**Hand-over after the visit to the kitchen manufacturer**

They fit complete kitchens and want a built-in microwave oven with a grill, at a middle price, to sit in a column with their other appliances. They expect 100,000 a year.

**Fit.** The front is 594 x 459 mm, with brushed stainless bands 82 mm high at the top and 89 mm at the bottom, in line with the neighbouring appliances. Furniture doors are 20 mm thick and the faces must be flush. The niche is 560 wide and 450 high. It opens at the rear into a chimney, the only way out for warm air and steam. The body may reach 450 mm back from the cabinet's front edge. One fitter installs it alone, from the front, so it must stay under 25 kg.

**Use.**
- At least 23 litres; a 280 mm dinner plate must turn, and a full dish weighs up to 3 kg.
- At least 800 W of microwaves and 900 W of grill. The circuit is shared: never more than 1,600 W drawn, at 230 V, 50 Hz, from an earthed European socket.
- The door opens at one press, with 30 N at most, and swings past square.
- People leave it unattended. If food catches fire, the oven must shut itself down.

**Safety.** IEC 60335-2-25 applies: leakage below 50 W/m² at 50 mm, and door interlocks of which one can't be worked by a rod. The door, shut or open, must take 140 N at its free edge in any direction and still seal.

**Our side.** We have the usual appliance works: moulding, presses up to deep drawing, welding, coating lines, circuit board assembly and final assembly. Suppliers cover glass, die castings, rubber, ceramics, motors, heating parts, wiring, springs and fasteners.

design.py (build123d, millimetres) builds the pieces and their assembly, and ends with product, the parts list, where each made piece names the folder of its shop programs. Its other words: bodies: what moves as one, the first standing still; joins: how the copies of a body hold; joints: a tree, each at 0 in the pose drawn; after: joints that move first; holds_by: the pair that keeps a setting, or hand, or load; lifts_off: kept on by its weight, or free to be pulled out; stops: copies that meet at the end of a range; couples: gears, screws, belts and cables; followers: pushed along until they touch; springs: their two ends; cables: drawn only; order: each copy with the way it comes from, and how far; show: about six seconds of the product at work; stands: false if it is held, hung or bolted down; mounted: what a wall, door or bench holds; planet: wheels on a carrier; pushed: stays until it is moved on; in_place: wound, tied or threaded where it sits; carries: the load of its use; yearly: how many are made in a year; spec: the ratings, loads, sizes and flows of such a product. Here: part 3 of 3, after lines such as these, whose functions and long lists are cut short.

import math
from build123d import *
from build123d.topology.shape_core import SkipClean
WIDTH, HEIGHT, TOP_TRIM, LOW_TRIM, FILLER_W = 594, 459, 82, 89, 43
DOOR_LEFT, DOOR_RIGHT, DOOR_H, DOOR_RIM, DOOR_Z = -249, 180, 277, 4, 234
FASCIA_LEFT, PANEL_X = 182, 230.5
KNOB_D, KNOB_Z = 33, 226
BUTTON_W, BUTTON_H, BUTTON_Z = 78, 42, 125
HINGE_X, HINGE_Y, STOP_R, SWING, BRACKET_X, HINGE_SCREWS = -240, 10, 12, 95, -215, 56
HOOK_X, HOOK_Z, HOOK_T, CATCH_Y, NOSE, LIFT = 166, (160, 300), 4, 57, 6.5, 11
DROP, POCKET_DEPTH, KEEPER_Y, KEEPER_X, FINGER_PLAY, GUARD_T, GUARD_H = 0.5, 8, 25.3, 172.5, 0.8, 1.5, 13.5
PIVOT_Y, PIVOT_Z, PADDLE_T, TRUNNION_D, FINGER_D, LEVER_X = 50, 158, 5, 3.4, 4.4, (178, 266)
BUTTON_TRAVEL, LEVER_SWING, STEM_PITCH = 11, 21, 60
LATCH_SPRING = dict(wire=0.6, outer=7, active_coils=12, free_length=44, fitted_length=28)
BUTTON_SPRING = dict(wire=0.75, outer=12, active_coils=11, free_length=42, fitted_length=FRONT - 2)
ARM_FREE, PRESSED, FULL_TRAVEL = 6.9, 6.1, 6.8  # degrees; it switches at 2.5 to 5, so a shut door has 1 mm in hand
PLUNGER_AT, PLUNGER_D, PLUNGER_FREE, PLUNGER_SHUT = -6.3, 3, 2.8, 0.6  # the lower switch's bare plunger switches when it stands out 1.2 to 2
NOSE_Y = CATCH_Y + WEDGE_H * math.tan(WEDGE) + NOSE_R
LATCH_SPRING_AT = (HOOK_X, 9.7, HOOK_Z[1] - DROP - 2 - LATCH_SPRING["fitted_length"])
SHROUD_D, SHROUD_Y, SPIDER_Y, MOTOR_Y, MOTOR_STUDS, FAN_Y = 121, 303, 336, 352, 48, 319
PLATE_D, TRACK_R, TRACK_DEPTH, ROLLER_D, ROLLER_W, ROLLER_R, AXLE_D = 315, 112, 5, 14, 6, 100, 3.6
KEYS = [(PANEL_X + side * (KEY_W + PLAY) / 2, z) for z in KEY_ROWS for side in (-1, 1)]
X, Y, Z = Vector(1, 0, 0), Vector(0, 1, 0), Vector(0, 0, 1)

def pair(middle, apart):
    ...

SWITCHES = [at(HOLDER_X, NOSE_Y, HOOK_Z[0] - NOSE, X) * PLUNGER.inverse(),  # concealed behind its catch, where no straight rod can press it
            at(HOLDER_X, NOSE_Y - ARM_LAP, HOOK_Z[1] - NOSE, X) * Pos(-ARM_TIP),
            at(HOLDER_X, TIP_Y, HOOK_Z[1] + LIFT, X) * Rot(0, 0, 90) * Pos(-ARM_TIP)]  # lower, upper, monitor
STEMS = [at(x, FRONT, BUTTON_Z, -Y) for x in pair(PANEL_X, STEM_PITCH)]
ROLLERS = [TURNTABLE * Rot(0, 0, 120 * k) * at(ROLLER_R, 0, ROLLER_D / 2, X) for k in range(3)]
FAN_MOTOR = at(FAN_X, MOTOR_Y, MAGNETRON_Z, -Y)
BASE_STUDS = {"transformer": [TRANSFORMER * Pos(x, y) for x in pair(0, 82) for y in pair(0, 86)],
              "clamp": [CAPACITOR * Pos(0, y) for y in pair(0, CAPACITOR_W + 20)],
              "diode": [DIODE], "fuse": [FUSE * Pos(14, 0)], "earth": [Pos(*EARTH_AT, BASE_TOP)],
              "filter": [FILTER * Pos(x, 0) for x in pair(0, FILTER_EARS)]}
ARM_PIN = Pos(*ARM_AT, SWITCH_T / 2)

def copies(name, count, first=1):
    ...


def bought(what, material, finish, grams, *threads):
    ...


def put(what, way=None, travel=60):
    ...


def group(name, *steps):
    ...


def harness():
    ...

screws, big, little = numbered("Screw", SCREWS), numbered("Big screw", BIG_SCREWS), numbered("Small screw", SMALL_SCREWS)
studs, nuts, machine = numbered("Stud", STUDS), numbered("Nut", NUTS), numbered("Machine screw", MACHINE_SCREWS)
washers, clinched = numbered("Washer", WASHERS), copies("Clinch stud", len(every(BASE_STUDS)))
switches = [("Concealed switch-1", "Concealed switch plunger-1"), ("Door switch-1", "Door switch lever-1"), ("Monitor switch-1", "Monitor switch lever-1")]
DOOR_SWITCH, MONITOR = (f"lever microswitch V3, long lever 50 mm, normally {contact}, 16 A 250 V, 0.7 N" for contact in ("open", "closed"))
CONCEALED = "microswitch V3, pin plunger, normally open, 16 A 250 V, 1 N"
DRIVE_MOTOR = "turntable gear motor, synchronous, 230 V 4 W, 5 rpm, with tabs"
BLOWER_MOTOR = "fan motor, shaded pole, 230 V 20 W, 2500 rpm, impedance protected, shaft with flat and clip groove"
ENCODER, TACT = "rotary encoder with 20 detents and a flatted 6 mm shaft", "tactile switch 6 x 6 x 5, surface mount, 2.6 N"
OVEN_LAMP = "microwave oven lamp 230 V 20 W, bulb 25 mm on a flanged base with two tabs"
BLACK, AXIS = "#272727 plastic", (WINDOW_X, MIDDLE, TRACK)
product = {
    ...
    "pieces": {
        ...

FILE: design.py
        "Grill cut-out": bought("bimetal disc thermal cut-out with a ceramic body, 220 C, opens when hot, 10 A", "ceramic", "white ceramic", 6),
        "Cavity cut-out": bought("one-shot bimetal disc thermal cut-out with a ceramic body, 160 C, opens when hot, 10 A", "ceramic", "white ceramic", 6),
        "Element rest": bought("steatite hook for an 8.5 mm heating element, with an M4 stud", "ceramic", "white ceramic", 11, (True, 4, 0.7, (0, 0, 0), (0, 0, 7))),
        "Oven lamp": bought(OVEN_LAMP, "phenolic", "black plastic", 14),
        "Oven lamp glass": bought(OVEN_LAMP, "glass", "clear glass", 8),
        "Concealed switch": bought(CONCEALED, "pbt", "black plastic", 6.1),

        "Concealed switch plunger": bought(CONCEALED, "pbt", "red plastic", 0.06),
        "Door switch": bought(DOOR_SWITCH, "pbt", "black plastic", 6.1),
        "Door switch lever": bought(DOOR_SWITCH, "stainless steel", "stainless steel", 0.9),
        "Monitor switch": bought(MONITOR, "pbt", "black plastic", 6.1),
        "Monitor switch lever": bought(MONITOR, "stainless steel", "stainless steel", 0.9),
        "Turntable motor": bought(DRIVE_MOTOR, "zinc steel", "zinc steel", 87),
        "Turntable shaft": bought(DRIVE_MOTOR, "steel", "steel", 6.5),
        "Fan motor": bought(BLOWER_MOTOR, "electrical steel", "grey steel", 500, *[(True, 4, 0.7, (x, 0, 0), (x, 0, 25)) for x in pair(0, MOTOR_STUDS)]),
        "Fan shaft": bought(BLOWER_MOTOR, "steel", "steel", 11),
        "Encoder": bought(ENCODER, "zinc steel", "zinc steel", 4),
        "Encoder shaft": bought(ENCODER, "aluminium", "aluminium", 1.4),
        "Key switch": bought(TACT, "pa6", "black plastic", 0.25),
        "Key switch button": bought(TACT, "pom", "grey plastic", 0.03),
        "LED display": bought("LED display, 4 digits of 14.2 mm, common cathode", "epoxy", "dark grey plastic", 8),
        "Foot": bought("rubber foot 20 x 10, screw hole M4, 9 kg", "rubber", "black rubber", 3.4),
        "Grommet": bought("rubber grommet for a 30 mm hole, 30 x 24, 1 mm panel", "rubber", "black rubber", 3),
        "Cord bush": bought("snap-in strain relief bush for an 8 mm cord", "pa6", "black plastic", 2.1),
        "Mains plug": bought("earthed mains plug CEE 7/7, 16 A, on a cord of 3 x 1.5 mm2", "pvc", "black plastic", 264),
        "Earth terminal": bought("bare ring terminal M4 for 1.5 mm2", "copper, tinned", "tin", 0.8),
        "Stud": bought("weld stud M4 x 8, ISO 13918 PT", "mild steel S235", "copper plated steel", 0.7, (True, 4, 0.7, (0, 0, 1), (0, 0, 8))),
        "Nut": bought("serrated flange nut M4, class 8, zinc plated", "steel, class 8", "zinc steel", 1.5, (False, 4, 0.7, (0, 0, 0), (0, 0, 4.6))),
        "Washer": {"bought": "ISO7089 M6"},
        "Gland nut": {"bought": "ISO4035 M10x1"},
        "Toothed washer": bought("toothed lock washer DIN 6798 A 10.5", "stainless steel", "stainless steel", 1),
        "Fan clip": {"bought": "DIN6799 4"},
        "Clinch stud": {"bought": "STUD M4x10"},
        "Standoff": {"bought": "STANDOFF M3x8"},
        "Machine screw": {"bought": "ISO7045 M3x6"},
        "Screw": {"bought": "TAPPING 3.5x9.5"},
        "Big screw": {"bought": "TAPPING 4.2x13"},
        "Small screw": {"bought": "TAPPING 2.9x9.5"}},
    "bodies": {
        "frame": ["Front plate-1"],
        "door": ["Door panel-1", "Glass tape-1", "Door glass-1", "Door frame-1", "Door screen-1", "Pane sealant-1", "Inner pane-1", "Choke cover-1",
                 "Latch spring-1", "Latch keeper-1", *copies("Hinge lug", 2), *copies("Hinge pin", 4), *screws["frame"], *little["keeper"]],
        "slider": ["Latch slider-1"], "button": ["Release button-1"], "lever": ["Release lever-1"], "knob": ["Knob-1", "Encoder shaft-1"],
        "turntable": ["Turntable shaft-1", "Coupler-1"], "plate": ["Glass plate-1"], "carrier": ["Roller carrier-1"],
        "fan": ["Fan shaft-1", "Fan rotor-1", "Fan clip-1"],
        **{f"roller {k}": [f"Roller-{k}"] for k in (1, 2, 3)},
        **{f"switch {k}": [lever] for k, (_, lever) in enumerate(switches, 1)},
        **{f"key {k}": [f"Key-{k}", f"Key switch button-{k}"] for k in range(1, 7)}},  # a key only lies against its switch
    "joins": [
        # spot welds
        *[[panel + "-1", plate + "-1", "weld"] for panel in ("Cavity floor", "Cavity roof", "Left wall", "Right wall") for plate in ("Front plate", "Rear plate")],
        *[[wall + " wall-1", f"Cavity {panel}-1", "weld"] for wall in ("Left", "Right") for panel in ("floor", "roof")],
        *[[a + "-1", b + "-1", "weld"] for a, b in (("Grill reflector", "Cavity roof"), ("Waveguide", "Right wall"), ("Magnetron bracket", "Waveguide"),
                                                    ("Motor bracket", "Cavity floor"), ("Latch rail", "Front plate"), ("Door screen", "Door frame"),
                                                    ("Exhaust duct", "Left wall"))],
        *[[lug, "Door frame-1", "weld"] for lug in copies("Hinge lug", 2)],
        *[[rail, "Front plate-1", "weld"] for rail in copies("Hinge rail", 2)],
        # projection and stud welds
        *[[f"Hinge pin-{k + 1}", f"Hinge lug-{k // 2 + 1}", "weld"] for k in range(4)],
        *[[name, sheet + "-1", "weld"] for sheet, names in (("Upper trim", studs["trim"][:4]), ("Lower trim", studs["trim"][4:]), ("Cavity roof", studs["shield"]),
                                                            ("Right wall", studs["guide"])) for name in names],
        *[[name, "Base-1", "press"] for name in copies("Standoff", 4) + clinched],  # self-clinching: the sheet flows into a groove
        *[[name, "Control board-1", "solder"] for name in (*copies("Key switch", 6), "Encoder-1", "LED display-1")],
        *[[name, "Latch holder-1", "snap"] for name, _ in switches],
        ["Glass tape-1", "Door panel-1", "glue"], ["Door glass-1", "Glass tape-1", "glue"],
        ["Waveguide cover-1", "Right wall-1", "glue"],
        ["Seam sealant-1", "Cavity floor-1", "glue"], ["Seam sealant-2", "Cavity roof-1", "glue"],
        ["Pane sealant-1", "Door frame-1", "glue"], ["Inner pane-1", "Pane sealant-1", "glue"], ["Display window-1", "Fascia-1", "glue"],
        ["Choke cover-1", "Door frame-1", "snap"], ["Cord bush-1", "Rear plate-1", "snap"],
        *[[name, "Roller carrier-1", "snap"] for name in copies("Roller", 3)],
        ["Coupler-1", "Turntable shaft-1", "rests"]],
    "joints": [
        {"name": "button", "type": "slide", "on": "frame", "moves": "button", "at": (PANEL_X, 0, BUTTON_Z), "axis": Y, "range": [0, BUTTON_TRAVEL]},
        {"name": "lever", "type": "hinge", "on": "frame", "moves": "lever", "at": (LEVER_X[0], PIVOT_Y, PIVOT_Z), "axis": X, "range": [0, LEVER_SWING]},
        {"name": "door", "type": "hinge", "on": "frame", "moves": "door", "at": (HINGE_X, HINGE_Y, DOOR_Z), "axis": -Z, "range": [0, SWING],
         "after": {"button": BUTTON_TRAVEL}},
        {"name": "latch", "type": "slide", "on": "door", "moves": "slider", "at": (HOOK_X, 12, HOOK_Z[0]), "axis": Z, "range": [-DROP, LIFT]},
        {"name": "switch 1", "type": "slide", "on": "frame", "moves": "switch 1", "at": (HOOK_X, NOSE_Y, HOOK_Z[0] - NOSE), "axis": -Z,
         "range": [PLUNGER_SHUT - PLUNGER_FREE, PLUNGER_SHUT]},
        *[{"name": f"switch {k}", "type": "hinge", "on": "frame", "moves": f"switch {k}", "at": (place * ARM_PIN).position, "axis": X,
           "range": [-PRESSED, FULL_TRAVEL - PRESSED]} for k, place in enumerate(SWITCHES[1:], 2)],
        *[{"name": f"key {k}", "type": "slide", "on": "frame", "moves": f"key {k}", "at": (x, 0, z), "axis": Y, "range": [0, 0.25]} for k, (x, z) in enumerate(KEYS, 1)],
        {"name": "knob", "type": "hinge", "on": "frame", "moves": "knob", "at": (PANEL_X, 0, KNOB_Z), "axis": Y, "holds_by": ["Encoder-1", "Encoder shaft-1"]},
        {"name": "fan", "type": "hinge", "on": "frame", "moves": "fan", "at": FAN_MOTOR.position, "axis": Y},
        {"name": "turntable", "type": "hinge", "on": "frame", "moves": "turntable", "at": AXIS, "axis": Z},
        {"name": "plate", "type": "hinge", "on": "frame", "moves": "plate", "at": AXIS, "axis": Z, "lifts_off": True},
        {"name": "carrier", "type": "hinge", "on": "frame", "moves": "carrier", "at": AXIS, "axis": Z},
        *[{"name": f"roller {k}", "type": "hinge", "on": "carrier", "moves": f"roller {k}", "at": place.position, "axis": place.z_axis.direction}
          for k, place in enumerate(ROLLERS, 1)]],
    "stops": [{"joint": "button", "at": 0, "between": ["Release button-1", "Fascia-1"]},
              {"joint": "button", "at": BUTTON_TRAVEL, "between": ["Release button-1", "Front plate-1"]},
              {"joint": "door", "at": 0, "between": ["Door panel-1", "Front plate-1"]},
              {"joint": "door", "at": SWING, "between": ["Hinge pin-2", "Hinge bracket-1"]},
              {"joint": "door", "at": SWING, "between": ["Hinge pin-4", "Hinge bracket-2"]},
              *[{"joint": "latch", "at": end, "between": ["Latch slider-1", "Door panel-1"]} for end in (-DROP, LIFT)]],
    "followers": [{"joint": "plate", "between": ["Glass plate-1", "Coupler-1"], "pushed": True},
                  {"joint": "lever", "between": ["Release lever-1", "Release button-1"], "toward": -1},
                  {"joint": "latch", "between": ["Latch slider-1", "Release lever-1", "Latch holder-1"], "toward": -1},
                  *[{"joint": f"switch {k}", "between": [lever, "Latch slider-1"], "toward": -1} for k, (_, lever) in enumerate(switches, 1)]],

    "couples": [{"follows": "carrier", "drive": "plate", "ratio": 0.5, "between": ["Roller-1", "Glass plate-1"], "friction": True, "planet": True},
                *[{"follows": f"roller {k}", "drive": "carrier", "ratio": -2 * ROLLER_R / ROLLER_D, "between": [f"Roller-{k}", "Cavity floor-1"],
                   "friction": True, "planet": True} for k in (1, 2, 3)]],
    "springs": [*[{"copy": f"Button spring-{k}", "from": ["frame", place.position], "to": ["button", place.position - Y * BUTTON_SPRING["fitted_length"]]}
                  for k, place in enumerate(STEMS, 1)],
                {"copy": "Latch spring-1", "from": ["slider", LATCH_SPRING_AT], "to": ["door", Vector(LATCH_SPRING_AT) + Z * LATCH_SPRING["fitted_length"]]}],
    "cables": harness(),
    "order": [
        group("floor", put("Cavity floor"), put("Motor bracket", -Z)),
        group("roof", put("Cavity roof"), put(studs["shield"], Z), put("Grill reflector", Z)),
        group("waveguide", put("Waveguide"), put("Magnetron bracket", X)),
        group("left wall", put("Left wall"), put("Exhaust duct", -X)), group("right wall", put("Right wall"), put(studs["guide"], X), put("@waveguide", X)),
        put("Front plate"), put(["Latch rail", *copies("Hinge rail", 2)], Y), put("@floor", Y), put("@roof", Y), put("@left wall", Y, 400), put("@right wall", Y, 400),
        put("Rear plate", Y), {**put(copies("Seam sealant", 2)), "in_place": "poured"},
        put("Element rest", [-100 * Z, -300 * Y]), put(nuts["rest"], Z, 100),
        put("Grill element", [-21.5 * X, -100 * Z, -300 * Y]), put(copies("Toothed washer", 2), [21 * X, 100 * Z]), put(copies("Gland nut", 2), [21 * X, 100 * Z]),
        put("Heat shield", Z, 120), put(washers["shield"], Z, 120), put(nuts["shield"], Z, 120), put("Grill cut-out", Z), put(little["cut-out"], Z),
        put("Cavity cut-out", Z), put(little["duct"], Z),
        put(["Turntable motor", "Turntable shaft"], -Z, 140), put(screws["drive"], -Z, 120),
        put("Waveguide cover", [-40 * X, -300 * Y]),
        group("rollers", put("Roller carrier"), *[put(f"Roller-{k}", place.z_axis.direction, 20) for k, place in enumerate(ROLLERS, 1)]),
        put("Coupler", [40 * Z, -250 * Y]), put("@rollers", [40 * Z, -350 * Y]), put("Glass plate", [40 * Z, -400 * Y]),  # these go in last, by the open door
        group("magnetron", put("Magnetron"), put("Thermal cut-out", Z), put(machine["cut-out"], Z)), put("@magnetron", X, 160), put(screws["magnetron"], X, 130),
        group("fan", put("Fan shroud"), put(["Fan motor", "Fan shaft"], Y, 120), put(nuts["fan"], -Y), put("Fan rotor", -Y), put("Fan clip", [-8 * X, -40 * Y])),
        put("@fan", [-105 * Z, -20 * Y, 140 * X]), put(screws["shroud"], Y),
        *[step for k, name in enumerate(("Upper trim", "Lower trim")) for step in (
            group(name, put(name), put(studs["trim"][4 * k:4 * k + 4], Y), put(f"Trim carrier-{k + 1}", Y),
                  put(washers["trim"][4 * k:4 * k + 4], Y), put(nuts["trim"][4 * k:4 * k + 4], Y)), put("@" + name, -Y))],
        put(screws["carrier"], Y, 30),
        group("base", put("Base"), put(clinched, -Z), put(copies("Standoff", 4), -Z), put(copies("Foot", 2, 5), -Z), put(screws["middle foot"], -Z),
              put(["Transformer", "Capacitor", "Diode", "High-voltage fuse", "Earth terminal", "Mains filter"], Z), put("Capacitor clamp", Z),
              put([name for use in BASE_STUDS for name in nuts[use]], Z, 100), put("Power board", Z), put(machine["power"], Z)),
        put("@base", -Z, 120), put(screws["base"], -Z), put(copies("Foot", 4), -Z), put(screws["corner foot"], -Z),
        put("Niche bracket", Y, 420), put(screws["anchor"], [100 * Z, -60 * Y]),  # the installer does this last, by the open door
        group("lugs", put("Hinge lug-1"), put(["Hinge pin-1", "Hinge pin-2"], Z)), group("low lugs", put("Hinge lug-2"), put(["Hinge pin-3", "Hinge pin-4"], -Z)),
        group("frame", put("Door frame"), put("Door screen", -Y), put("@lugs", Z), put("@low lugs", -Z),
              {**put("Pane sealant"), "in_place": "poured"}, put("Inner pane", Y)),
        group("slider", put("Latch slider"), put("Latch spring", Z, 30)),
        group("door", put("Door panel"), put("Glass tape", -Y), put("Door glass", -Y), put("@frame", Y), put(screws["frame"], Y), put("@slider", Y),
              put("Latch keeper", Y), put(little["keeper"], Y), put("Choke cover", Y), put("Hinge bracket-1", Z), put("Hinge bracket-2", -Z)),
        put("@door", -Y, 100), put(big["hinge"][:2], Z, 80), put(big["hinge"][2:], -Z, 120),
        group("holder", put("Latch holder"), *[put(switch, X, 20) for switch in switches]),
        put("@holder", [-7 * Z, 45 * Y, 140 * X]), put(screws["holder"], X, 130),
        group("lever", put("Release lever"), put("Lever bearing-1", [-6 * X, -40 * Y]), put("Lever bearing-2", X, 40)), put("@lever", [45 * Y, 140 * X]),
        put(screws["bearing"], -Y), put("Grommet", -Y),
        put("Air guide", X, 160), put(nuts["guide"], X, 160), put(["Oven lamp", "Oven lamp glass"], X, 140), put(little["lamp"], X, 100),
        group("board", put("Control board"), *[put([f"Key switch-{k}", f"Key switch button-{k}"], -Y) for k in range(1, 7)],
              put(["Encoder", "Encoder shaft"], -Y), put("LED display", -Y)),
        group("panel", put("Fascia"), put("Display window", Y), put(copies("Key", 6)[::2], Y), put(copies("Key", 6)[1::2], Y), put("Knob", Y),
              put("@board", Y), put(little["control"], Y), put("Release button", Y), put(copies("Button spring", 2), Y)),
        put("@panel", -Y), put(big["fascia"], Y, 30), put("Filler", -Y), put(big["filler"], Y, 30), put("Cord bush", Y), put("Mains plug", Z),
        put("Cover", Z, 440), put(screws["cover"][:5], X), put(screws["cover"][5:], -X)],
    "show": [{"move": {"button": BUTTON_TRAVEL}, "seconds": 0.5}, {"move": {"door": SWING - 5}, "light": True, "seconds": 1.2}, {"move": {"button": 0}, "seconds": 0.3},
             {"move": {"turntable": 120}, "seconds": 0.8}, {"move": {"door": 0}, "seconds": 1.2}, {"move": {"knob": 120}, "light": False, "seconds": 0.5},
             {"move": {"key 6": 0.25}, "seconds": 0.2}, {"move": {"key 6": 0}, "light": True, "seconds": 0.2},
             {"move": {"turntable": 480, "fan": 3600}, "seconds": 2, "steady": True}],
    "stands": False, "mounted": ["Niche bracket-1"],  # the feet stand on the shelf to which the bracket is screwed
    "carries": [{"on": ["Glass plate-1"], "newtons": 40}],
    "spec": {"size": [WIDTH, None, HEIGHT], "grams": 22000, "volts": 230, "watts": 1400, "hot": {"Grill element-1": 750},
             "work": [{"drive": "button", "by": "finger", "out": "latch", "travel": NOSE}]}}
